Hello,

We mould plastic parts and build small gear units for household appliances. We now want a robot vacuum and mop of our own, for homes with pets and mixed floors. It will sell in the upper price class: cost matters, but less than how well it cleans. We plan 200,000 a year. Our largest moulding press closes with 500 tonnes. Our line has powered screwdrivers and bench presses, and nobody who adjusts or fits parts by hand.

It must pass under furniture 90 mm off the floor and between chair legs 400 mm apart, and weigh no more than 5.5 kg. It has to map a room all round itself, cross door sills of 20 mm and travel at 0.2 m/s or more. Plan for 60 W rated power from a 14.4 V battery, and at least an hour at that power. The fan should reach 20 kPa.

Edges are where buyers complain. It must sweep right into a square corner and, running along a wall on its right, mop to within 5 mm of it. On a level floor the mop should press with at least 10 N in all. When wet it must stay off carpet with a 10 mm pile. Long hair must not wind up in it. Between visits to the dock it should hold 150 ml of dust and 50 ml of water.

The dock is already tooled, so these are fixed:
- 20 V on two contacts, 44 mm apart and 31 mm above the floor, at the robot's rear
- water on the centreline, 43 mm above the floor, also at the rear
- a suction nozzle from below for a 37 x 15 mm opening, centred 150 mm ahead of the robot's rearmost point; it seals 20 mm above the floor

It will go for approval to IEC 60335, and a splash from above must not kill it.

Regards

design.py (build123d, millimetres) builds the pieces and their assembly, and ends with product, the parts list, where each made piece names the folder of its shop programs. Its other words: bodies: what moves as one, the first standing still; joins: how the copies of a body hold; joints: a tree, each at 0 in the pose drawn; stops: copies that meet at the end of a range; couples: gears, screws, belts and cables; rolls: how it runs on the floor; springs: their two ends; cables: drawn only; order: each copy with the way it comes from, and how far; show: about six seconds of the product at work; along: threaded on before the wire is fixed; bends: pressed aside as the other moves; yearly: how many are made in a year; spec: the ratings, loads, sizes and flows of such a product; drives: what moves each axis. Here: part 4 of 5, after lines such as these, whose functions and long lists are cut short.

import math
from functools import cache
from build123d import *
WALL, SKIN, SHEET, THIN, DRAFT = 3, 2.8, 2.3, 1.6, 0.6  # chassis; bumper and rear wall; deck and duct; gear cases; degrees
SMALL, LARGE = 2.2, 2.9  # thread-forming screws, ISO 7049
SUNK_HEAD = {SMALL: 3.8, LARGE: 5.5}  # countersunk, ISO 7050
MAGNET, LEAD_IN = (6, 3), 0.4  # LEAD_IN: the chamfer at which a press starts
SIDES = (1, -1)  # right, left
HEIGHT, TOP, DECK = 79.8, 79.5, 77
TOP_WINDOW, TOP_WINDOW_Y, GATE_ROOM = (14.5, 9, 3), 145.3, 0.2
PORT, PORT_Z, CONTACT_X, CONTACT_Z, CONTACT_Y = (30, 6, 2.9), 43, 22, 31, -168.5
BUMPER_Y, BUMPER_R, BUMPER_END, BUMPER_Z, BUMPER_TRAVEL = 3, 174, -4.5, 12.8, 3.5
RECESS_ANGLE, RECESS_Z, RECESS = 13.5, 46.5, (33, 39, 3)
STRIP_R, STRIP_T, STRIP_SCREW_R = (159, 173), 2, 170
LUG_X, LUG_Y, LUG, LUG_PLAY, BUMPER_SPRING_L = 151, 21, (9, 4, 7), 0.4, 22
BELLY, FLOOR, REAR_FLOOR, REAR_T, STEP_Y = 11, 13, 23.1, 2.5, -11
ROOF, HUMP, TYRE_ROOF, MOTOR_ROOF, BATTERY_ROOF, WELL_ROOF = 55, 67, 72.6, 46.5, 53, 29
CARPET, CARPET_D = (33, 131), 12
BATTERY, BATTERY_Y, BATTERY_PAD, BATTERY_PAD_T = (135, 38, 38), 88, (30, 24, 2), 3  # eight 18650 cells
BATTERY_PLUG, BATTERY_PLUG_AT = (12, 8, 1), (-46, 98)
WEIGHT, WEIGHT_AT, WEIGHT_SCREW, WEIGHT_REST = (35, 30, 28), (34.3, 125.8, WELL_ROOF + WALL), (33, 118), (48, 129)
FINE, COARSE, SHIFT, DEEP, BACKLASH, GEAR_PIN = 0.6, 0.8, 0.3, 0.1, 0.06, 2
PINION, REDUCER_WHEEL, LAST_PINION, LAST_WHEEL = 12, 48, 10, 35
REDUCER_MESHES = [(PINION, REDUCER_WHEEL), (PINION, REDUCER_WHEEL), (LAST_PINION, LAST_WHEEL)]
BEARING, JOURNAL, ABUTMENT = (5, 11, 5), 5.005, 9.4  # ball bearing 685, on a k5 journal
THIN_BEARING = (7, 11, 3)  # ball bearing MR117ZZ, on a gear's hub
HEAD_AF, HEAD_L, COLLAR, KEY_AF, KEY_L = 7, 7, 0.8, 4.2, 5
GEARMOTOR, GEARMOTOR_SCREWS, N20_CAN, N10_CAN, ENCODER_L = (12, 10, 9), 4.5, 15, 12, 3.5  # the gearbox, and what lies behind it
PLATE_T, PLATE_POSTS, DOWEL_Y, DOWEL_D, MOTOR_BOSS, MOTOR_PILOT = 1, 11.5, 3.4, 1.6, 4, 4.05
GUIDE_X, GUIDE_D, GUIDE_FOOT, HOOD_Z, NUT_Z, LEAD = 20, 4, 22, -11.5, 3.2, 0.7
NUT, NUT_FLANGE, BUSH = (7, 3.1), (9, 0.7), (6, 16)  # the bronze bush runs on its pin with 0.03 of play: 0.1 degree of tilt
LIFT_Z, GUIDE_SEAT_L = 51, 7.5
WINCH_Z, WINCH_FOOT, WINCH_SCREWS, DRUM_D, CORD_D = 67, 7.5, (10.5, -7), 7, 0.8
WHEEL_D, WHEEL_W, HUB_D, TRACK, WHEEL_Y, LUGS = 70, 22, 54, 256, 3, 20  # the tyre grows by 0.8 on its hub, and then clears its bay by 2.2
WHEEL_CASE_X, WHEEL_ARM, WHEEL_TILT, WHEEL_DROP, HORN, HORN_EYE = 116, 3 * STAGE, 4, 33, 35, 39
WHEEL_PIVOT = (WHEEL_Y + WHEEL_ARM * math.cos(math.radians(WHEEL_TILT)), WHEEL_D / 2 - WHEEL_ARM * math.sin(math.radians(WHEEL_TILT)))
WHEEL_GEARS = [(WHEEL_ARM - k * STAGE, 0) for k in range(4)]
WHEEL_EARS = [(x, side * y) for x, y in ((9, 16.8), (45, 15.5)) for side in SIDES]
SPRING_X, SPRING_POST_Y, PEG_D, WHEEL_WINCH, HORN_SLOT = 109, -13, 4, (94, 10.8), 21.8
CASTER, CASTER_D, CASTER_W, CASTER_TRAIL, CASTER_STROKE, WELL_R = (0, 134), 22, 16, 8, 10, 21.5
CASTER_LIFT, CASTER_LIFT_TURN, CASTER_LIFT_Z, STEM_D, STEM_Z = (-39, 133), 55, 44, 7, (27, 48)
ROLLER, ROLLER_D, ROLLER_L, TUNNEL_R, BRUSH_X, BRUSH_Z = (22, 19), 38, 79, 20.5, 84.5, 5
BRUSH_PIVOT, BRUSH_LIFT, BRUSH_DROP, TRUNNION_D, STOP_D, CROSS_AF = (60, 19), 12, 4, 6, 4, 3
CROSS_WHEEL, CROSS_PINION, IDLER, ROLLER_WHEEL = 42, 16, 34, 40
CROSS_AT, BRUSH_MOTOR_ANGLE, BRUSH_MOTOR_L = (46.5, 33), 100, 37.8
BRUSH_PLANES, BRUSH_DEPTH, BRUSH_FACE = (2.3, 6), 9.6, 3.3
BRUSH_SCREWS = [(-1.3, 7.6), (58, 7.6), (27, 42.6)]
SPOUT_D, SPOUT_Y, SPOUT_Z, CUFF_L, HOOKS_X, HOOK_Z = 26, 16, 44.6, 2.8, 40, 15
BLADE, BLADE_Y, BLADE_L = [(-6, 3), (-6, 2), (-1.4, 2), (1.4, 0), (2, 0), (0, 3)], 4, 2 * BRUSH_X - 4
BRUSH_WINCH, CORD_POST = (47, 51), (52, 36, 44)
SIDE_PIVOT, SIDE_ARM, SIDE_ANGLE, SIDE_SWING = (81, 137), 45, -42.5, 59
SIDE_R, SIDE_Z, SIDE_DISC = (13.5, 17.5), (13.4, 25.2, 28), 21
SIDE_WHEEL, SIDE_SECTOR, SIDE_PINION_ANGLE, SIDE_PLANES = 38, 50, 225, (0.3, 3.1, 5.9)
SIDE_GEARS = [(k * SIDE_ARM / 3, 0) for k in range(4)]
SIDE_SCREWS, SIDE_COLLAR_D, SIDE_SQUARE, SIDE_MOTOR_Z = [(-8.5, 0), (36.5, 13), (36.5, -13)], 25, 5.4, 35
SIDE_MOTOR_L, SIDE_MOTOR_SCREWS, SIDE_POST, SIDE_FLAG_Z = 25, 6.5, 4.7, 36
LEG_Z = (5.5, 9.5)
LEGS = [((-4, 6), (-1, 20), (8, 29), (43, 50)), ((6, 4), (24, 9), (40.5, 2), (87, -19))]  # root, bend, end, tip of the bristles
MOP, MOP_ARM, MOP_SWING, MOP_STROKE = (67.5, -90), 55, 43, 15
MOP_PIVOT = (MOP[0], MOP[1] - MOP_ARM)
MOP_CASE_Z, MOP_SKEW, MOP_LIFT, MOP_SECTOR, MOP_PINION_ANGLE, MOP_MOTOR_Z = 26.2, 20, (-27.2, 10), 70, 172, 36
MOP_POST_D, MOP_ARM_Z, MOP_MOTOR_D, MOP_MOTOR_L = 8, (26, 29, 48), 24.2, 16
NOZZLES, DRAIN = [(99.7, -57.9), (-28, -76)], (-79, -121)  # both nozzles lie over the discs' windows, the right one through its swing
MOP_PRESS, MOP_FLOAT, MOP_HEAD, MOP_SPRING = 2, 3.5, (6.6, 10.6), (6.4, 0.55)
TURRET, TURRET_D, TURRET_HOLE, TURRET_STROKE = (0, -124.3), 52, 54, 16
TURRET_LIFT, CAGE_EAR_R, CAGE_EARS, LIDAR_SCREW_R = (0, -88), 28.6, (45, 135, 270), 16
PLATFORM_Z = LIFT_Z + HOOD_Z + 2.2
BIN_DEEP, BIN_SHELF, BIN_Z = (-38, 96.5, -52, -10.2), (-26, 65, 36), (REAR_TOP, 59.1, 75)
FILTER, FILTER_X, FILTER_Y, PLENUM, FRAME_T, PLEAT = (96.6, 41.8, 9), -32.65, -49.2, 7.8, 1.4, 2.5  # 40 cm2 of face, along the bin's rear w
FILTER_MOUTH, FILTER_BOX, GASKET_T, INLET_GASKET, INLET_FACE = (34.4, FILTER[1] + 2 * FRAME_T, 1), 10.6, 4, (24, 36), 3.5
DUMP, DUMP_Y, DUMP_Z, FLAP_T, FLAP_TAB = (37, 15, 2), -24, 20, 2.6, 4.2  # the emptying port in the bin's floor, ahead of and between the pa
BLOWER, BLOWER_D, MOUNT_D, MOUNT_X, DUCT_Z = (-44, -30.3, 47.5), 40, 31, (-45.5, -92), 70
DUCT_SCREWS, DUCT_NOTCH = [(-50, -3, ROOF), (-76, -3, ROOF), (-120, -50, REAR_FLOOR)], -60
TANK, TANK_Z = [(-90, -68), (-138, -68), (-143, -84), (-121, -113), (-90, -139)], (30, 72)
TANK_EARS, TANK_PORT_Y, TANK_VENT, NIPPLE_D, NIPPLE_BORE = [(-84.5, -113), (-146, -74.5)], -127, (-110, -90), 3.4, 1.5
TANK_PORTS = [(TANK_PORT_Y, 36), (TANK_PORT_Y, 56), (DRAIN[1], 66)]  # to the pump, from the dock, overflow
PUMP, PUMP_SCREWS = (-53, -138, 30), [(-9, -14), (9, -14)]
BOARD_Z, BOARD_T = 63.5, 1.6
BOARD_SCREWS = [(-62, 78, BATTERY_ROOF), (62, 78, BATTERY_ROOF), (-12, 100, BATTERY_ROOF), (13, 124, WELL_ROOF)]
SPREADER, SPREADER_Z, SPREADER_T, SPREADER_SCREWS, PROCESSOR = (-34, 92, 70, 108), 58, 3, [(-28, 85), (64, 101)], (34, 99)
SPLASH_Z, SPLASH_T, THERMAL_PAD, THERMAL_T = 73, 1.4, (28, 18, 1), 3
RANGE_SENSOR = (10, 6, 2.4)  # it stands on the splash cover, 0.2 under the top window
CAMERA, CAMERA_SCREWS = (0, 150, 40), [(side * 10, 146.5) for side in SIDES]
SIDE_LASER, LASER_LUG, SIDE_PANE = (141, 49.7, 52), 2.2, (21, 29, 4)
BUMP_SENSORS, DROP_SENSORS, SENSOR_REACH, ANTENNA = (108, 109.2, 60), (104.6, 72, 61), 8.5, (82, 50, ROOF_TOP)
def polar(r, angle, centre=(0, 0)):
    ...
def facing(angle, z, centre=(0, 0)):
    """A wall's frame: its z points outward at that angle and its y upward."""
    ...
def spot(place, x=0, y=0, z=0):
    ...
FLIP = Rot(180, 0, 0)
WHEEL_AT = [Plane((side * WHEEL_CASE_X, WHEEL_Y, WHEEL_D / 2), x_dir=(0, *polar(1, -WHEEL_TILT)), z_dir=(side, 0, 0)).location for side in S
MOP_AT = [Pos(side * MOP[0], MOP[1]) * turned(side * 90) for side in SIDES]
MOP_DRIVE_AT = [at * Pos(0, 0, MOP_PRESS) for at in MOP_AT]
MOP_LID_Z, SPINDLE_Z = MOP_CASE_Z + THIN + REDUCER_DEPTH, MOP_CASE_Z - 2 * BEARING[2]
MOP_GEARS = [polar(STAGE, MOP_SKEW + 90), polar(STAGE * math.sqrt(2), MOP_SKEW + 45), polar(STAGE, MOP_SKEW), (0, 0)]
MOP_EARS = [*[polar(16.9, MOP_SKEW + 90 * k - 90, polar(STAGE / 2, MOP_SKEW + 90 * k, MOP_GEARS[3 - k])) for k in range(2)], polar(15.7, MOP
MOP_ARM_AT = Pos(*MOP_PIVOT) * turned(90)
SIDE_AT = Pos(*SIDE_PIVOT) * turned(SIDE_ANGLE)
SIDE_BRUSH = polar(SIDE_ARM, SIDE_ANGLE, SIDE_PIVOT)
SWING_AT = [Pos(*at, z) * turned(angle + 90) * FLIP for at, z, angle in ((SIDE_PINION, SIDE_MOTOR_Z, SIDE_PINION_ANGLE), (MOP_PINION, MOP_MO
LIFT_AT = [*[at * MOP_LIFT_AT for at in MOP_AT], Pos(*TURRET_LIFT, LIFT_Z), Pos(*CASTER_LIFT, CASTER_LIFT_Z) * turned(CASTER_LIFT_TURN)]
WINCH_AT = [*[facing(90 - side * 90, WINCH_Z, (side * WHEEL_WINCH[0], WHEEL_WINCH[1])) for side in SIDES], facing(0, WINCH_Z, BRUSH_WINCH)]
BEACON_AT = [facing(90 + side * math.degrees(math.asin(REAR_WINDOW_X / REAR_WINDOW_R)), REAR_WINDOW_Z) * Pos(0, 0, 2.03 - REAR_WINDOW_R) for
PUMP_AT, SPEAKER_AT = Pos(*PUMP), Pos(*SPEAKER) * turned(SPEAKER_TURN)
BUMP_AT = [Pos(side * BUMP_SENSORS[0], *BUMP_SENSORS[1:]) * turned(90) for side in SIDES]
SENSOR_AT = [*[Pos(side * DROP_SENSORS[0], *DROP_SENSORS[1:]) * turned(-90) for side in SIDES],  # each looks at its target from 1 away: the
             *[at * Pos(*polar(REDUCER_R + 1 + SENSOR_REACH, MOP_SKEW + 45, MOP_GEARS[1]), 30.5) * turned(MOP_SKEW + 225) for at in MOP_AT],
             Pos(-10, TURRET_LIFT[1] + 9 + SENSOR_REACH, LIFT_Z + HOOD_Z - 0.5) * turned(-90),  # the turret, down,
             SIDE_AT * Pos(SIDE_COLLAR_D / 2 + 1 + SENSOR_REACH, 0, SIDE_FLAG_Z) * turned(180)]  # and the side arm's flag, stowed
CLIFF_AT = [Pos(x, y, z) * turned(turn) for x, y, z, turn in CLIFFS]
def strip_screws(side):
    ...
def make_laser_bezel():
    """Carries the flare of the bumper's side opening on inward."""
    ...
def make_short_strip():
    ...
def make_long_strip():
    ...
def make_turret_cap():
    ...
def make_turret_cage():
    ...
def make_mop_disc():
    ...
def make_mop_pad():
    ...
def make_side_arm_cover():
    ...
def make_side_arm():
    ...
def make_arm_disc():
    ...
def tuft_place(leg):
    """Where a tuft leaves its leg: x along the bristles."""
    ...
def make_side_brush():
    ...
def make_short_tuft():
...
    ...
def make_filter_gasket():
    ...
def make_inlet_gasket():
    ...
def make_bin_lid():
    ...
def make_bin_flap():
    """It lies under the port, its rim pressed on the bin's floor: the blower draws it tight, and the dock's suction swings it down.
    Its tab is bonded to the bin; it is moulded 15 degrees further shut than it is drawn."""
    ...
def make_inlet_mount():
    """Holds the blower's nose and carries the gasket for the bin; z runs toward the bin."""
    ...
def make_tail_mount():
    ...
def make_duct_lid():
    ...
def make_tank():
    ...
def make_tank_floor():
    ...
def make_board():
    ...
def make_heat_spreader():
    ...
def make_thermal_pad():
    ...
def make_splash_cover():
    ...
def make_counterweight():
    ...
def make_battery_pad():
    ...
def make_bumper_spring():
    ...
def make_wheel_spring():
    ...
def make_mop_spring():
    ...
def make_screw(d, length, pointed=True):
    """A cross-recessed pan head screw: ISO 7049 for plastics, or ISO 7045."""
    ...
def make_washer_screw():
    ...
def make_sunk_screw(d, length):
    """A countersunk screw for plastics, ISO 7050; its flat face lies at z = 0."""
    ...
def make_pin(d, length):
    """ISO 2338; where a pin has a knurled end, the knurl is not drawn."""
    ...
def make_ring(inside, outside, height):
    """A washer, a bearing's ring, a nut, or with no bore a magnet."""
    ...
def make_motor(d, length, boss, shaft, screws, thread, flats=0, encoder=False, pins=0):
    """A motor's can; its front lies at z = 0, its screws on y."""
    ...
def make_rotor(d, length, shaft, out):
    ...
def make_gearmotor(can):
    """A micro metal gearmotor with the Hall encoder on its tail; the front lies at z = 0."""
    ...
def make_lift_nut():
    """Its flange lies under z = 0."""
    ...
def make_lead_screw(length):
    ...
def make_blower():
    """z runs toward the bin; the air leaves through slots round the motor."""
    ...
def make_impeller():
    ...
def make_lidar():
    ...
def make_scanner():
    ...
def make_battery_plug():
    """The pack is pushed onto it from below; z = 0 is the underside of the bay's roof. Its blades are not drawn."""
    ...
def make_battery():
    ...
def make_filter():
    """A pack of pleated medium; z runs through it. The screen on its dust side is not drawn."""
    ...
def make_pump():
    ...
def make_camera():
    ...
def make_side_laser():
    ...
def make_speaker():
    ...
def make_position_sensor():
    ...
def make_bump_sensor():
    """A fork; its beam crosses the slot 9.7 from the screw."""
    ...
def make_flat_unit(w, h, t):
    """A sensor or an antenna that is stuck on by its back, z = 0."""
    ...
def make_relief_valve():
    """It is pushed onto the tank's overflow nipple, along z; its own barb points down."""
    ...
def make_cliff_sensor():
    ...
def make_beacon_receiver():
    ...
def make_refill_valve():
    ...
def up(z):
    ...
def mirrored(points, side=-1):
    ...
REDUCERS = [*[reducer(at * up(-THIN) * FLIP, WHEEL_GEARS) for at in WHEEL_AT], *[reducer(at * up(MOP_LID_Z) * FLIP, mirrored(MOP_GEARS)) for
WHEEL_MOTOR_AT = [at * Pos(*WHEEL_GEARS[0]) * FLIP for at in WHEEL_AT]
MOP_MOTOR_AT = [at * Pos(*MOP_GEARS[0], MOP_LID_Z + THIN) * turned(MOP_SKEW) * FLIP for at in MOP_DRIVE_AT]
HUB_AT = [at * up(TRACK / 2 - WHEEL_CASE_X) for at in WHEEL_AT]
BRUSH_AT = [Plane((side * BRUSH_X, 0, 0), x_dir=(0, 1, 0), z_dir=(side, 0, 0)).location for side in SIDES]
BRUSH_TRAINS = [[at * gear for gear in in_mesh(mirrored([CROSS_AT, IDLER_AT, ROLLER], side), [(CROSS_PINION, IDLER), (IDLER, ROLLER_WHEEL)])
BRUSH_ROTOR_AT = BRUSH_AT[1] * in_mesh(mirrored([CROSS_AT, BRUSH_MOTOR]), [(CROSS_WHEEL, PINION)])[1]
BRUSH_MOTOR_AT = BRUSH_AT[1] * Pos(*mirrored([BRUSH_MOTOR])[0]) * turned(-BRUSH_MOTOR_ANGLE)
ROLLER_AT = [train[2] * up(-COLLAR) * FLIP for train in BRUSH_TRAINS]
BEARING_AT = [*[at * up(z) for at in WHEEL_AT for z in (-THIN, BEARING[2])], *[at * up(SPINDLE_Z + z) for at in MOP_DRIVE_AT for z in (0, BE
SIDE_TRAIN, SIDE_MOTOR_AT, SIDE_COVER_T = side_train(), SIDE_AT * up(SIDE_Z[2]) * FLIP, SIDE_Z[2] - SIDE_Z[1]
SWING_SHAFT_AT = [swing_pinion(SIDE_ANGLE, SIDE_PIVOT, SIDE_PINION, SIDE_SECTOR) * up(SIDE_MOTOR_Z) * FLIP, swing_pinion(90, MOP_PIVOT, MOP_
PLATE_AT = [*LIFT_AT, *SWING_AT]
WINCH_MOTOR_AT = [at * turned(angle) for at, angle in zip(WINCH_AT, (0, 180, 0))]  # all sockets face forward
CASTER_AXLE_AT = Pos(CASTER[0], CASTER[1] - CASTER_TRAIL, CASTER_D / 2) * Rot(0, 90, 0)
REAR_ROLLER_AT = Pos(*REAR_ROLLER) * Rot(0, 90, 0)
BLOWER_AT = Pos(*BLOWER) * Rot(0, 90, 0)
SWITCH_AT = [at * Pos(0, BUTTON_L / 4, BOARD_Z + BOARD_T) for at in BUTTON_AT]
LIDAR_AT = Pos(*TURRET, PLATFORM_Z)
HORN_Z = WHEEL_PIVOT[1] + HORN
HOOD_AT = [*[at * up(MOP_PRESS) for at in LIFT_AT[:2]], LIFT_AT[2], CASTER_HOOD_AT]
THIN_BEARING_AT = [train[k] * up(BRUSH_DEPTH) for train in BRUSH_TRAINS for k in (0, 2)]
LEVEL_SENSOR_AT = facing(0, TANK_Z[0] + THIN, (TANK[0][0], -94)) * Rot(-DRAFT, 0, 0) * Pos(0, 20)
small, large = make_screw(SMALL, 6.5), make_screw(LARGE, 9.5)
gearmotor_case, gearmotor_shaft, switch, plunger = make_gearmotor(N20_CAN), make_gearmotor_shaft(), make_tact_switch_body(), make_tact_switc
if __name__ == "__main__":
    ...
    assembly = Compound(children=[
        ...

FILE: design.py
        facing(RECESS_ANGLE, RECESS_Z, (0, BUMPER_Y)) * make_laser_bezel(),  # Laser bezel-1
        Location() * make_short_strip(),  # Short strip-1
        Location() * make_long_strip(),  # Long strip-1
        *[Pos(*at, BUMPER_Z - STRIP_T) * FLIP * make_sunk_screw(SMALL, 9.5) for side in SIDES for at in strip_screws(side)],  # Strip screw
        *[Pos(side * LUG_X, LUG_Y - 0.02, FLOOR + 3.2) * Rot(90, 0, 0) * make_bumper_spring() for side in SIDES],  # Bumper spring
        # the reducers of both wheels and both mops
        *[at * make_pinion() for at in (*[train[0] for train in REDUCERS], SIDE_TRAIN[0] * up(SIDE_PLANES[0]))],  # Pinion
        *[train[1] * make_first_gear() for train in REDUCERS],  # First gear
        *[train[2] * make_second_gear() for train in REDUCERS],  # Second gear
        *[train[3] * make_output_gear() for train in REDUCERS],  # Output gear
        *[at * Pos(*gear, -14.2) * make_pin(GEAR_PIN, 14) for at in WHEEL_AT for gear in WHEEL_GEARS[1:3]],  # Gear pin
        *[at * Pos(*gear, MOP_CASE_Z + 0.6) * make_pin(GEAR_PIN, 14) for at in MOP_DRIVE_AT for gear in MOP_GEARS[1:3]],  # Gear pin
        *[at * Pos(0, side * MOTOR_SCREWS, THIN) * make_screw(2, 4, False) for at in (*WHEEL_MOTOR_AT, *MOP_MOTOR_AT) for side in SIDES],  # Motor screw
        *[at * make_ring(BEARING[0], 6.9, BEARING[2]) for at in BEARING_AT],  # Inner ring
        *[at * make_ring(7, *BEARING[1:]) for at in BEARING_AT],  # Outer ring
        # drive wheels
        *[at * make_wheel_case() for at in WHEEL_AT],  # Wheel case
        WHEEL_AT[0] * make_right_wheel_cover(),  # Right wheel cover-1
        WHEEL_AT[1] * make_left_wheel_cover(),  # Left wheel cover-1
        *[at * Pos(*ear, WHEEL_RIM - THIN) * FLIP * make_sunk_screw(SMALL, 9.5) for at in WHEEL_AT for ear in WHEEL_EARS],  # Wheel cover screw
        *[at * Pos(*mirrored([HORN_TIP], side)[0], PEG_END) * make_washer_screw() for at, side in zip(WHEEL_AT, SIDES)],  # Peg screw
        *[at * make_motor(24.4, 30.8, 6.4, 2, MOTOR_SCREWS, 2, encoder=True) for at in WHEEL_MOTOR_AT],  # Wheel motor
        *[at * make_rotor(24.4, 30.8, 2, 4.5) for at in WHEEL_MOTOR_AT],  # Wheel rotor
        *[at * up(2 * BEARING[2]) * FLIP * make_wheel_axle() for at in WHEEL_AT],  # Wheel axle
        *[at * make_wheel_hub() for at in HUB_AT],  # Wheel hub
        *[at * make_tyre() for at in HUB_AT],  # Tyre
        *[Pos(side * SPRING_X, WHEEL_PIVOT[0] - PEG_D / 2 - 0.1, HORN_Z) * Rot(90, 0, 0) * make_wheel_spring() for side in SIDES],  # Wheel spring
        # winches: right wheel, left wheel, brush
        *[at * make_winch_bracket() for at in WINCH_AT],  # Winch bracket
        *[at * gearmotor_case for at in WINCH_MOTOR_AT],  # Winch motor
        *[at * gearmotor_shaft for at in WINCH_AT],  # Winch shaft
        *[at * make_drum() for at in WINCH_AT],  # Drum
        *[at * Pos(side * WINCH_SCREWS[0], PLATE_T - WINCH_FOOT, WINCH_SCREWS[1]) * Rot(-90, 0, 0) * small for at in WINCH_AT for side in SIDES],  # Winch screw
        # lifts: right mop, left mop, turret, caster; swings: side arm, right mop
        *[at * make_motor_plate() for at in PLATE_AT],  # Motor plate
        *[at * Pos(side * GEARMOTOR_SCREWS, 0, PLATE_T) * make_screw(1.6, 2.5, False) for at in (*PLATE_AT, *WINCH_AT) for side in SIDES],  # Gearmotor screw
        *[at * Pos(side * PLATE_POSTS, 0, PLATE_T) * small for at in LIFT_AT for side in SIDES],  # Plate screw
        *[at * Pos(side * PLATE_POSTS, 0) * FLIP * small for at in SWING_AT for side in SIDES],  # Plate screw
        *[at * make_gearmotor(N10_CAN) for at in LIFT_AT[:3]],  # Lift motor
        *[at * make_lead_screw(NUT_Z + NUT[1] + MOP_PRESS + MOP_STROKE) for at in LIFT_AT[:3]],  # Lift screw
        *[at * up(NUT_Z) * make_lift_nut() for at in HOOD_AT[:3]],  # Lift nut
        *[at * Pos(GUIDE_X, 0, HOOD_Z) * make_ring(GUIDE_D + 0.03, *BUSH) for at in HOOD_AT],  # Guide bush
        *[at * Pos(side * GUIDE_X, 0, -GUIDE_FOOT) * make_pin(GUIDE_D, 45) for at in LIFT_AT[:2] for side in SIDES],  # Guide pin
        *[LIFT_AT[2] * Pos(side * GUIDE_X, 0, -GUIDE_FOOT) * make_pin(GUIDE_D, 47.5) for side in SIDES],  # Turret guide
        SWING_AT[0] * make_gearmotor(N10_CAN),  # Arm motor-1
        SWING_SHAFT_AT[0] * gearmotor_shaft,  # Arm shaft-1
        SWING_AT[1] * gearmotor_case,  # Swing motor-1
        SWING_SHAFT_AT[1] * gearmotor_shaft,  # Swing shaft-1
        *[at * up(6) * make_swing_pinion() for at in SWING_SHAFT_AT],  # Swing pinion
        # caster
        LIFT_AT[3] * make_gearmotor(N10_CAN),  # Caster motor-1
        LIFT_AT[3] * make_lead_screw(NUT_Z + NUT[1] + NUT_FLANGE[1] + CASTER_STROKE),  # Caster screw-1
        CASTER_HOOD_AT * up(NUT_Z + NUT[1]) * FLIP * make_lift_nut(),  # Caster nut-1
        *[LIFT_AT[3] * Pos(side * GUIDE_X, 0, -GUIDE_FOOT) * make_pin(GUIDE_D, 40) for side in SIDES],  # Caster guide
        Location() * make_caster_carrier(),  # Caster carrier-1
        Pos(*CASTER) * make_caster_fork(),  # Caster fork-1
        CASTER_AXLE_AT * make_caster_roller(),  # Caster roller-1
        CASTER_AXLE_AT * up(-11) * make_pin(3, 22),  # Caster pin-1
        REAR_ROLLER_AT * make_rear_roller(),  # Rear roller-1
        REAR_ROLLER_AT * up(-7) * make_pin(GEAR_PIN, 14),  # Rear pin-1
        *[at * make_ring(3.7, 11, 0.8) for at in (Pos(*CASTER, STEM_Z[1] + 0.2), Pos(*MOP_PIVOT, MOP_ARM_Z[2] + 0.2))],  # Pivot washer
        *[at * large for at in (Pos(*CASTER, STEM_Z[1] + 1), Pos(*MOP_PIVOT, MOP_ARM_Z[2] + 1))],  # Pivot screw
        # main brush
        Location() * make_brush_frame(),  # Brush frame-1
        Location() * make_brush_guard(),  # Brush guard-1
        Pos(0, BLADE_Y) * make_floor_blade(),  # Floor blade-1
        *[at * make_ring(THIN_BEARING[0], 8.4, THIN_BEARING[2]) for at in THIN_BEARING_AT],  # Thin inner ring
        *[at * make_ring(8.5, *THIN_BEARING[1:]) for at in THIN_BEARING_AT],  # Thin outer ring
        BRUSH_AT[0] * make_right_brush_case(),  # Right brush case-1
        BRUSH_AT[1] * make_left_brush_case(),  # Left brush case-1
        BRUSH_AT[0] * make_right_brush_cover(),  # Right brush cover-1
        BRUSH_AT[1] * make_left_brush_cover(),  # Left brush cover-1
        *[at * Pos(*hole, BRUSH_DEPTH + THIN) * make_sunk_screw(SMALL, 16) for at, side in zip(BRUSH_AT, SIDES) for hole in mirrored(BRUSH_SCREWS, side)],  # Brush cover screw
        BRUSH_MOTOR_AT * make_motor(27.7, BRUSH_MOTOR_L, 10, 2.3, 8, 2.5),  # Brush motor-1
        BRUSH_ROTOR_AT * make_rotor(27.7, BRUSH_MOTOR_L, 2.3, 5.1),  # Brush rotor-1
        BRUSH_ROTOR_AT * up(BRUSH_PLANES[0] + 0.2) * make_brush_pinion(),  # Brush pinion-1
        *[BRUSH_MOTOR_AT * Pos(0, side * 8, THIN) * make_screw(2.5, 4, False) for side in SIDES],  # Brush motor screw
        BRUSH_TRAINS[0][0] * up(-BRUSH_X) * make_cross_shaft(),  # Cross shaft-1
        BRUSH_TRAINS[0][0] * make_cross_pinion(),  # Cross pinion-1
        BRUSH_TRAINS[1][0] * make_cross_wheel(),  # Cross wheel-1
        *[train[1] * up(BRUSH_PLANES[1]) * make_idler() for train in BRUSH_TRAINS],  # Idler
        *[train[1] * up(0.8) * make_pin(GEAR_PIN, 10) for train in BRUSH_TRAINS],  # Idler pin
        *[train[2] * up(BRUSH_PLANES[1]) * make_roller_gear() for train in BRUSH_TRAINS],  # Roller gear
        *[train[2] * make_roller_axle() for train in BRUSH_TRAINS],  # Roller axle
        *[at * make_roller_core() for at in ROLLER_AT],  # Roller core
        ROLLER_AT[0] * make_right_roller(),  # Right roller-1
        ROLLER_AT[1] * make_left_roller(),  # Left roller-1
        Pos(*CORD_POST) * small,  # Cord screw-1

        Pos(0, SPOUT_Y) * make_bellows(),  # Bellows-1
        # side brush
        SIDE_AT * make_side_arm(),  # Side arm-1
        SIDE_AT * make_side_arm_cover(),  # Side arm cover-1
        Pos(*SIDE_BRUSH, SIDE_Z[2] - 0.4) * make_arm_disc(),  # Arm disc-1
        *[SIDE_AT * Pos(*at, SIDE_Z[0] + 2) * FLIP * make_screw(SMALL, 9.5) for at in SIDE_SCREWS],  # Side arm screw
        SIDE_MOTOR_AT * make_motor(20.4, SIDE_MOTOR_L, 6.2, 2, SIDE_MOTOR_SCREWS, 2, 15.4),  # Side motor-1
        SIDE_MOTOR_AT * make_rotor(20.4, SIDE_MOTOR_L, 2, 5.7),  # Side rotor-1
        *[SIDE_MOTOR_AT * Pos(0, side * SIDE_MOTOR_SCREWS, SIDE_COVER_T) * make_screw(2, 5, False) for side in SIDES],  # Side motor screw
        *[at * up(plane) * make_side_gear() for at, plane in zip(SIDE_TRAIN[1:3], SIDE_PLANES)],  # Side gear
        *[SIDE_AT * Pos(*at, SIDE_Z[0] + 1.8) * make_pin(GEAR_PIN, 12) for at in SIDE_GEARS[1:3]],  # Side gear pin
        SIDE_TRAIN[3] * make_side_output(),  # Side output gear-1
        Pos(*SIDE_BRUSH) * make_side_brush(),  # Side brush-1
        Pos(*SIDE_BRUSH) * tuft_place(LEGS[0]) * make_short_tuft(),  # Short tuft-1
        Pos(*SIDE_BRUSH) * tuft_place(LEGS[1]) * make_long_tuft(),  # Long tuft-1
        Pos(*SIDE_BRUSH, LEG_Z[0] + 2) * FLIP * make_screw(SMALL, 9.5),  # Side brush screw-1
        # mops
        MOP_ARM_AT * make_mop_arm(),  # Mop arm-1
        *[at * make_mop_case() for at in MOP_DRIVE_AT],  # Mop case
        *[at * make_mop_lid() for at in MOP_DRIVE_AT],  # Mop lid
        *[at * Pos(*ear, MOP_LID_Z + THIN) * small for at in MOP_DRIVE_AT for ear in MOP_EARS],  # Mop lid screw
        *[at * make_motor(MOP_MOTOR_D, MOP_MOTOR_L, 6.4, 2, MOTOR_SCREWS, 2, pins=5) for at in MOP_MOTOR_AT],  # Mop motor
        *[at * make_rotor(MOP_MOTOR_D, MOP_MOTOR_L, 2, 4.5) for at in MOP_MOTOR_AT],  # Mop rotor
        *[at * up(SPINDLE_Z) * make_mop_spindle() for at in MOP_AT],  # Mop spindle
        *[at * up(MOP_HEAD[1]) * make_mop_spring() for at in MOP_AT],  # Mop spring
        *[at * up(SPINDLE_Z + BEARING[2]) * make_ring(5.1, 6.8, THIN) for at in MOP_DRIVE_AT],  # Bearing spacer
        *[at * up(MOP_CASE_Z + THIN) * make_ring(5.1, 6.8, 0.3) for at in MOP_DRIVE_AT],  # Gear shim
        *[at * up(SPINDLE_Z + SPINDLE_END) * make_ring(*SPINDLE_WASHER) for at in MOP_AT],  # Spindle washer
        *[at * up(SPINDLE_Z + SPINDLE_END + SPINDLE_WASHER[2]) * make_screw(2, 4, False) for at in MOP_AT],  # Spindle screw
        *[at * make_mop_disc() for at in MOP_AT],  # Mop disc
        *[at * up(MOP_HEAD[0] - MAGNET[1]) * make_ring(0, *MAGNET) for at in MOP_AT],  # Mop magnet
        *[at * make_mop_pad() for at in MOP_AT],  # Mop pad
        # turret
        Location() * make_turret_carrier(),  # Turret carrier-1
        LIDAR_AT * make_lidar(),  # Lidar-1
        LIDAR_AT * make_scanner(),  # Scanner-1
        *[Pos(*polar(LIDAR_SCREW_R, 90 + 120 * k, TURRET), LIFT_Z + HOOD_Z) * FLIP * make_screw(2.5, 6, False) for k in range(3)],  # Lidar screw
        Pos(*TURRET) * make_turret_cage(),  # Turret cage-1
        *[Pos(*polar(CAGE_EAR_R, angle, TURRET), PLATFORM_Z + THIN) * small for angle in CAGE_EARS],  # Cage screw
        Pos(*TURRET, HEIGHT - 1) * make_turret_cap(),  # Turret cap-1
        # air and water
        Location() * make_bin(),  # Bin-1
        Location() * make_bin_lid(),  # Bin lid-1
        Location() * make_bin_seal(),  # Bin seal-1
        Location() * make_filter_frame(),  # Filter frame-1
        FILTER_AT * up(FRAME_T + PLENUM) * make_filter(),  # Filter-1
        MOUTH_AT * up(0.15 - GASKET_T) * make_filter_gasket(),  # Filter gasket-1
        Pos(0, DUMP_Y, BIN_Z[0]) * make_bin_flap(),  # Bin flap-1
        BLOWER_AT * make_blower(),  # Blower-1
        BLOWER_AT * make_impeller(),  # Impeller-1
        BLOWER_AT * make_inlet_mount(),  # Inlet mount-1
        BLOWER_AT * up(INLET_FACE) * make_inlet_gasket(),  # Inlet gasket-1
        BLOWER_AT * up(MOUNT_X[1] - BLOWER[0]) * make_tail_mount(),  # Tail mount-1
        Location() * make_duct_lid(),  # Duct lid-1
        *[Pos(*at[:2], DUCT_Z + 2) * small for at in DUCT_SCREWS],  # Duct screw
        Location() * make_tank(),  # Tank-1
        Location() * make_tank_floor(),  # Tank floor-1
        Pos(*TANK_VENT, TANK_Z[1]) * make_ring(0, 10, 0.3),  # Tank vent-1
        *[Pos(*at, TANK_Z[0] + THIN) * small for at in TANK_EARS],  # Tank screw
        facing(0, TANK_PORTS[2][1], (TANK[0][0], DRAIN[1])) * make_relief_valve(),  # Relief valve-1
        LEVEL_SENSOR_AT * make_flat_unit(12, 32, 2.5),  # Level sensor-1
        PUMP_AT * make_pump(),  # Pump-1
        *[PUMP_AT * Pos(*at, 1.5) * small for at in PUMP_SCREWS],  # Pump screw
        facing(90, PORT_Z, (0, -170.3)) * make_refill_valve(),  # Refill valve-1
        # electrics
        Pos(0, BATTERY_Y, FLOOR) * make_battery(),  # Battery-1
        Pos(*BATTERY_PLUG_AT, BATTERY_ROOF) * make_battery_plug(),  # Battery plug-1
        *[Pos(side * 20, BATTERY_Y, FLOOR + BATTERY[2]) * make_battery_pad() for side in SIDES],  # Battery pad
        up(BOARD_Z) * make_board(),  # Main board-1
        Location() * make_splash_cover(),  # Splash cover-1
        *[Pos(*at[:2], BOARD_Z + BOARD_T + SPLASH_T) * make_screw(SMALL, 9.5) for at in BOARD_SCREWS],  # Board screw
        up(SPREADER_Z) * make_heat_spreader(),  # Heat spreader-1
        *[Pos(*at, SPREADER_Z + SPREADER_T) * make_screw(SMALL, 8) for at in SPREADER_SCREWS],  # Spreader screw
        Pos(*PROCESSOR, SPREADER_Z + SPREADER_T) * make_thermal_pad(),  # Thermal pad-1
        *[at * switch for at in SWITCH_AT],  # Switch
        *[at * plunger for at in SWITCH_AT],  # Plunger
        Pos(*CAMERA) * make_camera(),  # Camera-1
        *[Pos(*at, CAMERA[2] + 1.5) * small for at in CAMERA_SCREWS],  # Camera screw
        Pos(*SIDE_LASER) * make_side_laser(),  # Side laser-1
        SPEAKER_AT * make_speaker(),  # Speaker-1
        *[at * make_position_sensor() for at in SENSOR_AT],  # Position sensor
        *[at * make_bump_sensor() for at in BUMP_AT],  # Bump sensor
        *[at * up(1.5) * small for at in (*SENSOR_AT, *BUMP_AT, SPEAKER_AT)],  # Sensor screw
        Pos(0, TOP_WINDOW_Y, SPLASH_Z + SPLASH_T) * make_flat_unit(*RANGE_SENSOR),  # Range sensor-1
        Pos(*ANTENNA) * make_flat_unit(28, 10, 0.3),  # Antenna-1
        Pos(*WEIGHT_AT) * make_counterweight(),  # Counterweight-1
        Pos(*WEIGHT_SCREW, WEIGHT_AT[2] + WEIGHT[2]) * make_screw(LARGE, 35),  # Weight screw-1
        Pos(*SIDE_LASER) * up(LASER_LUG) * small,  # Laser screw-1
        *[at * make_beacon_receiver() for at in BEACON_AT],  # Beacon receiver
        *[at * make_cliff_sensor() for at in CLIFF_AT],  # Cliff sensor
        Pos(*CARPET, FLOOR) * make_ring(0, CARPET_D, 9),  # Carpet sensor-1
    ])


# ---------------------------------------------------------------- product

X, Y, UP, DOWN = (1, 0, 0), (0, 1, 0), (0, 0, 1), (0, 0, -1)
WHITE, GREY, DARK, BLACK, NATURAL = "#f4f4f4 plastic", "#b9babc plastic", "#3a3b3e plastic", "#0c0c0e plastic", "#eeeadb plastic"
HANDS = (("right", 1, 1), ("left", -1, 2))  # name, side, number of the copy


def copies(name, *numbers):
    return [f"{name}-{n}" for n in numbers]


def nth(name, k, each=1):
    """The k-th set of copies of a piece."""
    return copies(name, *range((k - 1) * each + 1, k * each + 1))


def made(material, finish, *names):
    return {name: {"folder": name.lower().replace(" ", "_"), "material": material, "finish": finish} for name in names}


def standard(what, *names):
    return {name: {"bought": what} for name in names}


def unit(what, material, finish, grams, **more):
    return {"bought": what, "material": material, "finish": finish, "grams": grams, **more}


def tapped(d, pitch, depth, places):
    return [{"male": False, "d": d, "pitch": pitch, "from": [x, y, 0], "to": [x, y, depth]} for x, y in places]


def sunk_screw(d, length):
    thread = {"male": True, "d": d, "pitch": -0.45 * d, "from": [0, 0, (d - SUNK_HEAD[d]) / 2], "to": [0, 0, -length]}
    return unit(f"countersunk thread-forming screw ISO 7050 ST{d} x {length}", "steel", "zinc steel", round(d * d * length / 160, 1), threads=[thread])


def plastics_screw(head, d, length):
    thread = {"male": True, "d": d, "pitch": -0.45 * d, "from": [0, 0, 0], "to": [0, 0, -length]}
    return unit(f"{head} thread-forming screw ST{d} x {length}", "steel", "zinc steel", round(d * d * length / 160 + 0.15, 1), threads=[thread])


def knurled_pin(d, length):
    return unit(f"ground steel pin {d} x {length}, knurled at one end", "steel", "steel", round(d * d * length / 162, 1))


def motor(names, what, grams, screws, thread=(2, 0.4)):
    what += ", knurled shaft"  # the knurl is not drawn
    return {names[0]: unit(what, "steel", "zinc steel", grams[0], threads=tapped(*thread, -3, [(0, screws), (0, -screws)])), names[1]: unit(what, "steel", "copper", grams[1])}


def gearmotor(names, what):
    what += ", Hall encoder with 6-way socket"
    parts = {names[0]: unit(what, "steel", "zinc steel", 10 if "N20" in what else 9, threads=tapped(1.6, 0.35, -1.5, [(-GEARMOTOR_SCREWS, 0), (GEARMOTOR_SCREWS, 0)])), names[1]: unit(what, "steel", "steel", 2 if names[2:] else 1.5)}
    return parts | {name: unit(what, "brass", "brass", 0.9) for name in names[2:]}


PIECES = {
    **made("PC-ABS V0", WHITE, "Chassis", "Bottom cover", "Deck"),
    **made("PC-ABS", WHITE, "Rear cover", "Front panel", "Lid", "Bumper", "Short strip", "Long strip", "Side arm", "Side arm cover"),
    **made("PC-ABS", "#c9c9c7 plastic", "Laser bezel"),
    **made("PC", "#e6e6e6 plastic", "Button"),
    **made("PC", BLACK, "Top window", "Side window", "Rear window", "Front window", "Turret cage"),
    **made("PC", "clear", "Bin", "Bin lid", "Splash cover"),
    **made("PC-ABS", GREY, "Mop disc", "Brush guard", "Filter frame"),
    **made("PA6-GF30", DARK, "Brush frame", "Roller core", "Duct lid", "Wheel hub", "Wheel case", "Right wheel cover", "Left wheel cover", "Mop case", "Mop arm"),
    **made("zinc", "zinc", "Caster carrier"),
    **made("mild steel S235", "zinc steel", "Counterweight"),
    **made("PA6-GF30", DARK, "Right brush case", "Left brush case", "Right brush cover", "Left brush cover", "Mop lid", "Swing pinion"),
    **made("aluminium A380", "aluminium", "Turret carrier"),
    **made("sintered steel", "steel", "Output gear"),
    **made("sintered bronze", "bronze", "Second gear"),
    **made("acetal (POM)", NATURAL, "First gear", "Cross pinion", "Cross wheel", "Roller gear", "Side gear", "Drum"),
    **made("PA6", NATURAL, "Pinion", "Brush pinion", "Idler", "Side output gear"),
    **made("PA6", WHITE, "Caster fork"),
    **made("PA6", "#6f7073 plastic", "Side brush"),
    **made("PA6", BLACK, "Caster roller", "Rear roller"),
    **made("ABS", "#dfe6ea plastic", "Tank", "Tank floor"),
    **made("TPU", "black rubber", "Tyre", "Bin flap"),
    **made("TPE", "#c0281e plastic", "Right roller"),
    **made("TPE", DARK, "Left roller"),
    **made("silicone", "#77797c plastic", "Tail mount"),
    **made("rubber EPDM", "black rubber", "Bellows"),
    **made("TPE", "#77797c plastic", "Inlet mount", "Bin seal", "Floor blade"),
    **made("foam", "black rubber", "Battery pad", "Filter gasket", "Inlet gasket"),
    **made("silicone", "#7fa3c4 plastic", "Thermal pad"),
    **made("felt", "#77787c felt", "Mop pad"),  # looped microfibre on a hook-and-loop back
    **made("aluminium 5052-H32", "aluminium", "Turret cap", "Arm disc", "Heat spreader"),
    **made("galvanised steel DX51D", "zinc steel", "Motor plate", "Winch bracket"),
    **made("phosphor bronze", "nickel", "Charging contact"),
    **made("cold-heading steel C10C", "zinc steel", "Wheel axle", "Mop spindle", "Roller axle"),
    **made("stainless steel 304", "stainless steel", "Cross shaft"),
    **made("spring steel", "steel", "Bumper spring", "Wheel spring"),
    **made("stainless steel 304", "stainless steel", "Mop spring"),
    **made("FR4", "green", "Main board"),
    **standard("TAPPING 2.2x4.5", "Contact screw"),
    **standard("TAPPING 2.2x6.5", "Rear cover screw", "Plate screw", "Cord screw", "Mop lid screw", "Cage screw", "Duct screw", "Tank screw", "Pump screw", "Camera screw", "Sensor screw",
               "Winch screw", "Laser screw"),
    **standard("TAPPING 2.2x9.5", "Side arm screw", "Side brush screw", "Board screw"),
    **standard("TAPPING 2.9x9.5", "Deck screw", "Pivot screw"),
    **standard("ISO7045 M1.6x2.5", "Gearmotor screw"),  # machine screws have a locking patch, which is not drawn
    **standard("ISO7045 M2x4", "Motor screw", "Spindle screw"),
    **standard("ISO7045 M2x5", "Side motor screw"),
    **standard("ISO7045 M2.5x4", "Brush motor screw"),
    **standard("ISO7045 M2.5x6", "Lidar screw"),
    **standard("ISO2338 2x10", "Idler pin"),
    **standard("ISO2338 2x12", "Side gear pin"),
    **standard("ISO2338 2x14", "Gear pin", "Rear pin"),
    "Caster pin": knurled_pin(3, 22), "Caster guide": knurled_pin(GUIDE_D, 40), "Guide pin": knurled_pin(GUIDE_D, 45), "Turret guide": knurled_pin(GUIDE_D, 47.5),
    **standard("BEARING 685", "Inner ring", "Outer ring"),
    **standard("MAGNET 6x3", "Lid magnet", "Deck magnet", "Mop magnet"),
    "Bottom screw": sunk_screw(LARGE, 9.5), "Strip screw": sunk_screw(SMALL, 9.5), "Wheel cover screw": sunk_screw(SMALL, 9.5), "Brush cover screw": sunk_screw(SMALL, 16),
    "Pivot washer": unit("large washer ISO 7093 M3.5", "steel", "zinc steel", 0.5),
    "Spindle washer": unit("washer 2.2 x 5.8 x 0.5", "steel", "zinc steel", 0.1),
    "Bearing spacer": unit("spacer ring 5.1 x 6.8 x 1.6", "steel", "steel", 0.2),
    "Gear shim": unit("shim washer 5.1 x 6.8 x 0.3", "steel", "steel", 0.04),
    "Peg screw": plastics_screw("washer-head", SMALL, 6.5), "Weight screw": plastics_screw("pan head", LARGE, 35), "Spreader screw": plastics_screw("pan head", SMALL, 8),
    "Guide bush": unit("sintered bronze bush 4 x 6 x 16, oiled", "bronze", "bronze", 1.7),
    "Thin inner ring": unit("ball bearing MR117ZZ, 7 x 11 x 3", "steel", "steel", 0.3), "Thin outer ring": unit("ball bearing MR117ZZ, 7 x 11 x 3", "steel", "steel", 0.5),
    **motor(("Wheel motor", "Wheel rotor"), "brushed DC motor 370, 12 V, 5600 rpm, 22 mN m at stall, with magnetic encoder and its 6-way lead and plug", (42, 16), MOTOR_SCREWS),
    **motor(("Mop motor", "Mop rotor"), "brushless DC motor 2416 with driver and 5-way socket, 14.4 V (10 to 20 V), 4 mN m at 12000 rpm, 8 mN m at most", (23, 9), MOTOR_SCREWS),
    **motor(("Brush motor", "Brush rotor"), "brushed DC motor 385, 14.4 V, 12000 rpm, 75 mN m at stall", (54, 22), 8, (2.5, 0.45)),
    **motor(("Side motor", "Side rotor"), "brushed DC motor FF-130, 12 V, 7500 rpm, 5 mN m at stall", (17, 6), SIDE_MOTOR_SCREWS),
    **gearmotor(("Winch motor", "Winch shaft"), "micro metal gear motor N20, 12 V, 30 rpm, 0.12 N m rated, with slip clutch at 0.18 N m"),
    **gearmotor(("Arm motor", "Arm shaft"), "micro metal gear motor N10 with slip clutch at 45 mN m, 12 V, 60 rpm, knurled D-shaft"),  # the knurls are not drawn
    **gearmotor(("Swing motor", "Swing shaft"), "micro metal gear motor N20 with slip clutch at 110 mN m, 12 V, 60 rpm, knurled D-shaft"),
    **gearmotor(("Lift motor", "Lift screw", "Lift nut"), "N10 gear motor with M4 x 23 lead screw and knurled flange nut, 12 V, 1000 rpm"),
    **gearmotor(("Caster motor", "Caster screw", "Caster nut"), "N10 gear motor with M4 x 17 lead screw and knurled flange nut, 12 V, 500 rpm"),
    "Blower": unit("brushless suction motor with impeller and driver, 14.4 V 45 W, 25 kPa", "PBT-GF30", DARK, 125),
    "Impeller": unit("brushless suction motor with impeller and driver, 14.4 V 45 W, 25 kPa", "aluminium", "aluminium", 22),
    "Lidar": unit("lidar scanner 360 degrees with its motor and 4-way socket, 5 V 1.5 W", "PC", BLACK, 48, threads=tapped(2.5, 0.45, 5, [polar(LIDAR_SCREW_R, 90 + 120 * k) for k in range(3)])),
    "Scanner": unit("lidar scanner 360 degrees with its motor and 4-way socket, 5 V 1.5 W", "PC", BLACK, 24),
    "Battery": unit("lithium-ion pack 4S2P 18650, 14.4 V 6400 mAh, with protection board, thermistor and blade socket", "lithium-ion cells", "#c8402e plastic", 420),
    "Battery plug": unit("7-way blade connector for a battery pack, 15 A, snap-in", "PA6", BLACK, 2),
    "Tank vent": unit("weldable vent membrane on an ABS backing, 10 x 0.3", "ABS", WHITE, 0.02),
    "Filter": unit("mini-pleat pack E11, 97 x 42 x 9, 250 cm2, washable, with nylon pre-screen", "paper", "#f2f2ee paint", 8),
    "Pump": unit("two-channel peristaltic micro pump with barbs and 2-way socket, 5 V 1 W", "PBT-GF30", DARK, 32),
    "Refill valve": unit("check valve with elbow barb for 2 mm tube", "ABS", GREY, 1),
    "Camera": unit("camera module with structured light, lamp and dock receivers, 5 V 1.5 W", "PC", BLACK, 22),
    "Side laser": unit("line laser wall sensor, 3.3 V", "PC", BLACK, 5),
    "Speaker": unit("boxed speaker 8 ohm 2 W", "ABS", BLACK, 14),
    "Position sensor": unit("reflective optical sensor on a lug, with 3-way socket, 3.3 V", "PC", BLACK, 1),
    "Bump sensor": unit("slotted photo-interrupter with logic output, on a lug, with 3-way socket, 3.3 V", "PC", BLACK, 1),
    "Range sensor": unit("time-of-flight module VL53L4CD with light gasket, lead and plug, 3.3 V", "PC", BLACK, 0.5),
    "Level sensor": unit("capacitive liquid level sensor, self-adhesive, with lead and plug, 3.3 V", "PC", BLACK, 2),
    "Antenna": unit("flexible 2.4 GHz antenna, self-adhesive, with coaxial lead and IPEX plug", "PC", BLACK, 0.5),
    "Relief valve": unit("relief valve 0.1 bar with elbow barb for 2 mm tube", "PP", GREY, 1),
    "Cliff sensor": unit("infrared cliff sensor with 4-way socket, 3.3 V", "PC", BLACK, 2),
    "Beacon receiver": unit("infrared receiver module 38 kHz with 3-way socket, 3.3 V", "PC", BLACK, 0.3),
    "Carpet sensor": unit("ultrasonic carpet sensor 300 kHz, 5 V", "aluminium", "aluminium", 3),
    "Switch": unit("tactile switch 6 x 6 x 5, surface mount, 1.6 N", "PA6", BLACK, 0.25),
    "Plunger": unit("tactile switch 6 x 6 x 5, surface mount, 1.6 N", "acetal", GREY, 0.034),
    "Short tuft": unit("nylon bristle tuft 3 x 45", "nylon bristle", "#808083 plastic", 0.3, flexible=True),
    "Long tuft": unit("nylon bristle tuft 3 x 55", "nylon bristle", "#808083 plastic", 0.4, flexible=True),
}
PIECES["Mop spindle"]["threads"] = [{"male": False, "d": 2, "pitch": 0.4, "from": [0, 0, SPINDLE_END], "to": [0, 0, SPINDLE_END - SPINDLE_TAP[0]]}]

BODIES, JOINTS, COUPLES, DRIVES, JOINS, ORDER = {"body": ["Chassis-1"]}, [], [], [], [], []


def joint(name, kind, on, parts, at, axis, limits=None, **more):
    """A joint and the body of that name which it moves."""
    BODIES[name] = parts
    JOINTS.append({"name": name, "type": kind, "on": on, "moves": name, "at": at, "axis": axis, **({"range": limits} if limits else {}), **more})


def couple(follows, leads, ratio, *between, **more):
    COUPLES.append({"follows": follows, "drive": leads, "ratio": ratio, **({"between": between} if between else {}), **more})


def drive(name, by, rated, peak, speed):
    DRIVES.append({"joint": name, "by": by, "rated": rated, "peak": peak, "speed": speed})


def join(how, host, *guests):
    JOINS.extend([guest, host, how] for guest in guests)


def put(parts, way=None, travel=30):
    return {"put": parts, **({"from": way, "travel": travel} if way else {})}


def group(name, *steps):
    ORDER.append({"group": name, "steps": list(steps)})


def back(way):
    return tuple(-v for v in way)


def reducer_joints(name, on, k, rotor, axis):
    """The three stages between a wheel's or a mop's output gear and its motor."""
    pinion, first, second, output = (f"{piece}-{k}" for piece in ("Pinion", "First gear", "Second gear", "Output gear"))
    chain = ((f"{name} second gear", [second], 2), (f"{name} first gear", [first], 1), (f"{name} rotor", [pinion, rotor], 0))
    for (stage, parts, index), leads, mate in zip(chain, (name, chain[0][0], chain[1][0]), (output, second, first)):
        joint(stage, "hinge", on, parts, spot(REDUCERS[k - 1][index]), axis)
        couple(stage, leads, -REDUCER_MESHES[index][1] / REDUCER_MESHES[index][0], parts[0], mate)
    join("press", rotor, pinion)


def lift(name, on, k, parts, limits, hood, ratings, **more):
    """A lead-screw lift: right mop, left mop, turret or caster. Nut and bush are pressed into its hood on the bench;
    the hood is then set on its pins, and the motor draws it down."""
    case, screw, nut = (f"Lift {part}-{k}" if k < 4 else f"Caster {part}-1" for part in ("motor", "screw", "nut"))
    joint(name, "slide", on, [*parts, nut, f"Guide bush-{k}"], spot(LIFT_AT[k - 1], 0, 0, NUT_Z), UP, limits, **more)
    joint(f"{name} screw", "hinge", on, [screw], spot(LIFT_AT[k - 1]), UP)
    couple(f"{name} screw", name, -360 / LEAD, screw, nut, unit=True)
    drive(name, [case, screw], *ratings)
    join("press", hood, nut, f"Guide bush-{k}")
    group(f"{name} hood", put([hood]), put([nut], DOWN if k < 4 else UP), put([f"Guide bush-{k}"], DOWN))
    group(f"{name} motor", put([case, screw]), put([f"Motor plate-{k}"], UP), put(nth("Gearmotor screw", k, 2), UP, 25))
    return [put([f"@{name} motor"], UP, 60), put(nth("Plate screw", k, 2), UP)]


def winch(name, leads, k, ratio):
    """A gearmotor that winds in a cord; under a drop or a foot its clutch slips, and the joint goes back to its stop.
    The cord only pulls, and goes slack when the joint runs ahead of it; the couple holds both ways."""
    at = WINCH_AT[k - 1]
    out = tuple(round(v) for v in at.z_axis.direction)
    joint(name, "hinge", "body", [f"Winch shaft-{k}", f"Drum-{k}"], spot(at), X)
    couple(name, leads, ratio, cable=True)
    join("press", f"Winch shaft-{k}", f"Drum-{k}")
    group(name, put([f"Winch bracket-{k}"]), put([f"Winch motor-{k}", f"Winch shaft-{k}"], back(out)), put(nth("Gearmotor screw", 6 + k, 2), out), put([f"Drum-{k}"], out))
    return [put([f"@{name}"], UP), put(nth("Winch screw", k, 2), UP)]


def swing(name, k, count, sector_piece, ratings):
    """A gearmotor whose pinion drives an arm's sector; its clutch lets the arm yield to a knock."""
    case, shaft = (f"{('Arm', 'Swing')[k - 1]} {part}-1" for part in ("motor", "shaft"))
    drive(name, [case, shaft], *ratings)
    joint(f"{name} pinion", "hinge", "body", [shaft, f"Swing pinion-{k}"], spot(SWING_AT[k - 1]), UP)
    couple(f"{name} pinion", name, -count / PINION, f"Swing pinion-{k}", sector_piece)
    join("press", shaft, f"Swing pinion-{k}")
    group(f"{name} motor", put([case, shaft]), put([f"Motor plate-{4 + k}"], DOWN), put(nth("Gearmotor screw", 4 + k, 2), DOWN), put([f"Swing pinion-{k}"], DOWN))
    return [put([f"@{name} motor"], UP, 60), put(nth("Plate screw", 4 + k, 2), UP, 40)]


def bearings(numbers, case, shaft=None):
    join("press", case, *copies("Outer ring", *numbers))
    if shaft:
        join("press", shaft, *copies("Inner ring", *numbers))
    return [[f"Inner ring-{n}", f"Outer ring-{n}"] for n in numbers]


CORD_R = (DRUM_D + CORD_D) / 2
from_above, from_below = [], []

# drive wheels: 370 motor, 56 : 1; lift: N20 and cord, 10 : 1, helped by the spring
# The spring is too light to raise the body off the mops: it presses a wheel down with 5.3 N at riding height and 2.2 N at full drop. On a sill the winch adds the rest.
for hand, side, k in HANDS:
    out, case, cover, arm, wheel = (side, 0, 0), f"Wheel case-{k}", f"{hand.title()} wheel cover-1", f"{hand} wheel lift", f"{hand} wheel"
    joint(arm, "hinge", "body", [case, cover, f"Wheel motor-{k}", f"Peg screw-{k}", *nth("Gear pin", k, 2), *nth("Motor screw", k, 2), *nth("Wheel cover screw", k, 4), *nth("Outer ring", k, 2)],
          (side * TRACK / 2, *WHEEL_PIVOT), X, [0, WHEEL_DROP], lifted=True)  # the robot lifts itself, or a wheel drops
    joint(wheel, "hinge", arm, [f"Wheel hub-{k}", f"Tyre-{k}", f"Wheel axle-{k}", f"Output gear-{k}", *nth("Inner ring", k, 2)], spot(HUB_AT[k - 1]), X)
    reducer_joints(wheel, arm, k, f"Wheel rotor-{k}", X)
    drive(wheel, [f"Wheel motor-{k}", f"Wheel rotor-{k}"], 0.22, 0.9, 450)
    drive(arm, [f"Winch motor-{k}", f"Winch shaft-{k}"], 0.95, 1.7, 17)
    join("press", case, *nth("Gear pin", k, 2))
    join("press", f"Wheel axle-{k}", f"Output gear-{k}", f"Wheel hub-{k}")
    join("press", f"Wheel hub-{k}", f"Tyre-{k}")  # stretched on
    inboard, outboard = bearings((2 * k - 1, 2 * k), case, f"Wheel axle-{k}")
    # No press goes through the balls: a sleeve pushes the outboard bearing onto the axle by its inner ring, and into the case by its outer ring.
    # A flat sleeve on both rings seats the inboard one, with the axle's head and the case's boss on the anvil; for the hub, the axle's end stands on it.
    group(f"{hand} axle", put([f"Wheel axle-{k}"]), put(outboard, back(out)))
    group(wheel, put([case]), put([f"@{hand} axle"], out, 40), put(inboard, back(out)), put([f"Wheel motor-{k}", f"Wheel rotor-{k}"], out, 40), put([f"Pinion-{k}"], back(out)),
          *[put(parts, back(out)) for parts in (nth("Motor screw", k, 2), nth("Gear pin", k, 2), [f"First gear-{k}"], [f"Second gear-{k}"], [f"Output gear-{k}"])], put([f"Wheel hub-{k}"], out),
          *[put(parts, back(out)) for parts in ([cover], nth("Wheel cover screw", k, 4))], put([f"Peg screw-{k}"], out), put([f"Tyre-{k}"], out))
    from_above += winch(f"{hand} winch", arm, k, HORN_EYE / CORD_R)
    from_below += [put([f"@{wheel}"], DOWN, 90), put([f"Wheel spring-{k}"], UP)]

# main brush: 385 motor, 8.75 : 1 to both half rollers; at work its cord is slack, and it floats on the floor by its weight
joint("brush lift", "hinge", "body", ["Brush frame-1", "Brush guard-1", "Floor blade-1", *nth("Thin outer ring", 1, 4), "Brush motor-1", "Cord screw-1", *nth("Brush cover screw", 1, 6), *nth("Brush motor screw", 1, 2), *nth("Idler pin", 1, 2), *copies("Outer ring", 9, 10),
                                      *[f"{hand.title()} brush {part}-1" for hand, _, _ in HANDS for part in ("case", "cover")]], (0, *BRUSH_PIVOT), back(X), [-BRUSH_DROP, BRUSH_LIFT])
joint("cross shaft", "hinge", "brush lift", ["Cross shaft-1", "Cross pinion-1", "Cross wheel-1", *copies("Thin inner ring", 1, 3)], (0, *CROSS_AT), X)
joint("brush rotor", "hinge", "brush lift", ["Brush rotor-1", "Brush pinion-1"], spot(BRUSH_ROTOR_AT), X)

for hand, side, k in HANDS:
    out, case, roller = (side, 0, 0), f"{hand.title()} brush case-1", f"{hand.title()} roller-1"
    joint(f"{hand} roller", "hinge", "brush lift", [roller, f"Roller core-{k}", f"Roller axle-{k}", f"Roller gear-{k}", f"Inner ring-{8 + k}", f"Thin inner ring-{2 * k}"], spot(ROLLER_AT[k - 1]), X)
    joint(f"{hand} idler", "hinge", "brush lift", [f"Idler-{k}"], spot(BRUSH_TRAINS[k - 1][1], z=BRUSH_PLANES[1]), X)
    join("press", f"Roller axle-{k}", f"Roller gear-{k}", f"Roller core-{k}")
    join("press", f"Roller core-{k}", roller)  # stretched on
    join("press", case, f"Idler pin-{k}")
    cover, cross = f"{hand.title()} brush cover-1", ("Cross pinion-1", "Cross wheel-1")[k - 1]
    join("press", cover, *nth("Thin outer ring", k, 2))
    join("press", cross, f"Thin inner ring-{2 * k - 1}")
    join("press", f"Roller gear-{k}", f"Thin inner ring-{2 * k}")
    group(f"{hand} brush cover", put([cover]), *[put([f"Thin inner ring-{n}", f"Thin outer ring-{n}"], back(out)) for n in (2 * k - 1, 2 * k)])
    group(f"{hand} roller", put([f"Roller core-{k}"]), put([roller], back(out), 90))
    group(f"{hand} brush drive", put([case]), put(bearings([8 + k], case, f"Roller axle-{k}")[0], back(out)), put([f"Roller axle-{k}"], back(out)), put([f"Idler pin-{k}"], out),
          *([put(["Brush motor-1", "Brush rotor-1"], back(out), 50), put(nth("Brush motor screw", 1, 2), out), put(["Brush pinion-1"], out)] if side < 0 else []),
          *[put([part], out) for part in (cross, f"Idler-{k}", f"Roller gear-{k}", f"@{hand} brush cover")])
couple("right idler", "right roller", -ROLLER_WHEEL / IDLER, "Idler-1", "Roller gear-1")
couple("cross shaft", "right idler", -IDLER / CROSS_PINION, "Cross pinion-1", "Idler-1")
couple("brush rotor", "cross shaft", -CROSS_WHEEL / PINION, "Brush pinion-1", "Cross wheel-1")
couple("left idler", "cross shaft", -CROSS_PINION / IDLER, "Idler-2", "Cross wheel-1")
couple("left roller", "left idler", -IDLER / ROLLER_WHEEL, "Roller gear-2", "Idler-2")
drive("right roller", ["Brush motor-1", "Brush rotor-1"], 0.1, 0.23, 6600)
drive("brush lift", ["Winch motor-3", "Winch shaft-3"], 0.65, 1, 28)
join("press", "Cross shaft-1", "Cross pinion-1", "Cross wheel-1")
join("press", "Brush rotor-1", "Brush pinion-1")
join("snap", "Brush frame-1", "Brush guard-1")
join("glue", "Brush guard-1", "Floor blade-1")
join("glue", "Chassis-1", "Bellows-1")
group("guard", put(["Brush guard-1"]), put(["Floor blade-1"], DOWN))
group("main brush", put(["Brush frame-1"]), put(["Cord screw-1"], UP), put(["@left brush drive"], back(X), 60), put(nth("Brush cover screw", 2, 3), back(X)), put(["Cross shaft-1"], X, 200),
      put(["@right brush drive"], X), put(nth("Brush cover screw", 1, 3), X),
      *[{"put": [f"@{hand} roller"], "path": [(-side * (HEAD_L + 1), 0, 0), (0, 0, -50)]} for hand, side, _ in HANDS], put(["@guard"], DOWN))
from_above += winch("brush winch", "brush lift", 3, (CORD_POST[1] - BRUSH_PIVOT[0]) / CORD_R)
from_below += [put(["@main brush"], DOWN, 80)]

# side brush: FF-130 motor, 32 : 1; swing: N10 and sector, 4.2 : 1
joint("side arm", "hinge", "body", ["Side arm-1", "Side arm cover-1", "Arm disc-1", "Side motor-1", *nth("Side arm screw", 1, 3), *nth("Side motor screw", 1, 2), *nth("Side gear pin", 1, 2)], (*SIDE_PIVOT, SIDE_Z[2]), UP, [0, SIDE_SWING])
side_stages = (("side brush", ["Side output gear-1", "Side brush-1", "Short tuft-1", "Long tuft-1", "Side brush screw-1"]), ("side second gear", ["Side gear-2"]), ("side first gear", ["Side gear-1"]), ("side rotor", ["Pinion-5", "Side rotor-1"]))
for (stage, parts), at in zip(side_stages, SIDE_TRAIN[::-1]):
    joint(stage, "hinge", "side arm", parts, spot(at), UP)
for (leads, mates), (stage, parts) in zip(side_stages, side_stages[1:]):
    couple(stage, leads, -SIDE_WHEEL / PINION, parts[0], mates[0])
drive("side brush", ["Side motor-1", "Side rotor-1"], 0.03, 0.11, 1050)
join("press", "Side rotor-1", "Pinion-5")
join("press", "Side arm cover-1", *nth("Side gear pin", 1, 2))
join("glue", "Side arm cover-1", "Arm disc-1")
JOINS += [["Side brush-1", tuft_name, "overmould"] for tuft_name in ("Short tuft-1", "Long tuft-1")]
group("side arm", put(["Side arm cover-1"]), put(["Arm disc-1"], UP), put(["Side motor-1", "Side rotor-1"], UP),
      *[put(parts, DOWN) for parts in (nth("Side motor screw", 1, 2), ["Pinion-5"], nth("Side gear pin", 1, 2), ["Side gear-1"], ["Side gear-2"], ["Side output gear-1"], ["Side arm-1"], nth("Side arm screw", 1, 3))])
group("side brush", put(["Short tuft-1", "Long tuft-1"]), put(["Side brush-1"], UP))
from_above += swing("side arm", 1, SIDE_SECTOR, "Side arm cover-1", (0.13, 0.17, 80))
from_below += [put(["@side arm"], DOWN, 70)]

# mops: brushless 2416, 56 : 1; lift: M4 lead screw; swing: N20 and sector, 5.8 : 1
# With a lift run right down its spring and the disc's weight press the pad with 6 N, and with 7.7 N at the end of its float; the wheels keep 14 N.
joint("mop swing", "hinge", "body", ["Mop arm-1", "Lift motor-1", "Motor plate-1", *nth("Guide pin", 1, 2), *nth("Gearmotor screw", 1, 2), *nth("Plate screw", 1, 2)], (*MOP_PIVOT, MOP_ARM_Z[1]), DOWN, [0, MOP_SWING])
from_above += [put(["Mop arm-1"], UP, 60), put(["Pivot washer-2"], UP), put(["Pivot screw-2"], UP), *swing("mop swing", 2, -MOP_SECTOR, "Mop arm-1", (0.3, 0.58, 55))]
for hand, side, k in HANDS:
    n, case, lid, mop, base = k + 2, f"Mop case-{k}", f"Mop lid-{k}", f"{hand} mop", ("mop swing", "body")[k - 1]
    steps = lift(f"{mop} lift", base, k, [case, lid, f"Mop motor-{k}", *nth("Gear pin", n, 2), *nth("Motor screw", n, 2), *nth("Mop lid screw", k, 4), *nth("Outer ring", n, 2)], [-MOP_PRESS, MOP_STROKE], lid, (12, 30, 10))
    joint(mop, "hinge", f"{mop} lift", [f"Output gear-{n}", f"Gear shim-{k}", f"Bearing spacer-{k}", *nth("Inner ring", n, 2)], spot(MOP_AT[k - 1], z=SPINDLE_Z), UP)
    joint(f"{mop} float", "slide", mop, [f"{piece}-{k}" for piece in ("Mop spindle", "Mop disc", "Mop pad", "Mop magnet", "Spindle washer", "Spindle screw")], spot(MOP_AT[k - 1], z=SPINDLE_Z), UP, [0, MOP_FLOAT])
    reducer_joints(mop, f"{mop} lift", n, f"Mop rotor-{k}", UP)
    drive(mop, [f"Mop motor-{k}", f"Mop rotor-{k}"], 0.16, 0.33, 1200)
    join("press", case, *nth("Gear pin", n, 2))
    join("press", ("Mop arm-1", "Chassis-1")[k - 1], *nth("Guide pin", k, 2))
    join("glue", f"Mop disc-{k}", f"Mop magnet-{k}")
    join("magnet", f"Mop spindle-{k}", f"Mop magnet-{k}")
    join("glue", f"Mop disc-{k}", f"Mop pad-{k}")  # by its hook-and-loop back
    group(f"{mop} lid", put([f"@{mop} lift hood"]), put([f"Mop motor-{k}", f"Mop rotor-{k}"], UP), put(nth("Motor screw", n, 2), DOWN), put([f"Pinion-{n}"], DOWN))
    lower, upper = bearings((2 * n - 1, 2 * n), case)
    group(f"{mop} drive", put([case]), put(lower, DOWN), put([f"Bearing spacer-{k}"], UP), put(upper, UP), put([f"Mop spring-{k}"], DOWN), put([f"Mop spindle-{k}"], DOWN, 40),
          *[put(parts, UP) for parts in ([f"Gear shim-{k}"], [f"Output gear-{n}"], [f"Spindle washer-{k}"], [f"Spindle screw-{k}"], nth("Gear pin", n, 2), [f"Second gear-{n}"], [f"First gear-{n}"], [f"@{mop} lid"], nth("Mop lid screw", k, 4))])
    group(mop, put([f"Mop disc-{k}"]), put([f"Mop magnet-{k}"], UP), put([f"Mop pad-{k}"], DOWN))
    from_above += [put(nth("Guide pin", k, 2), UP, 50), *steps, put([f"@{mop} drive"], UP, 70)]
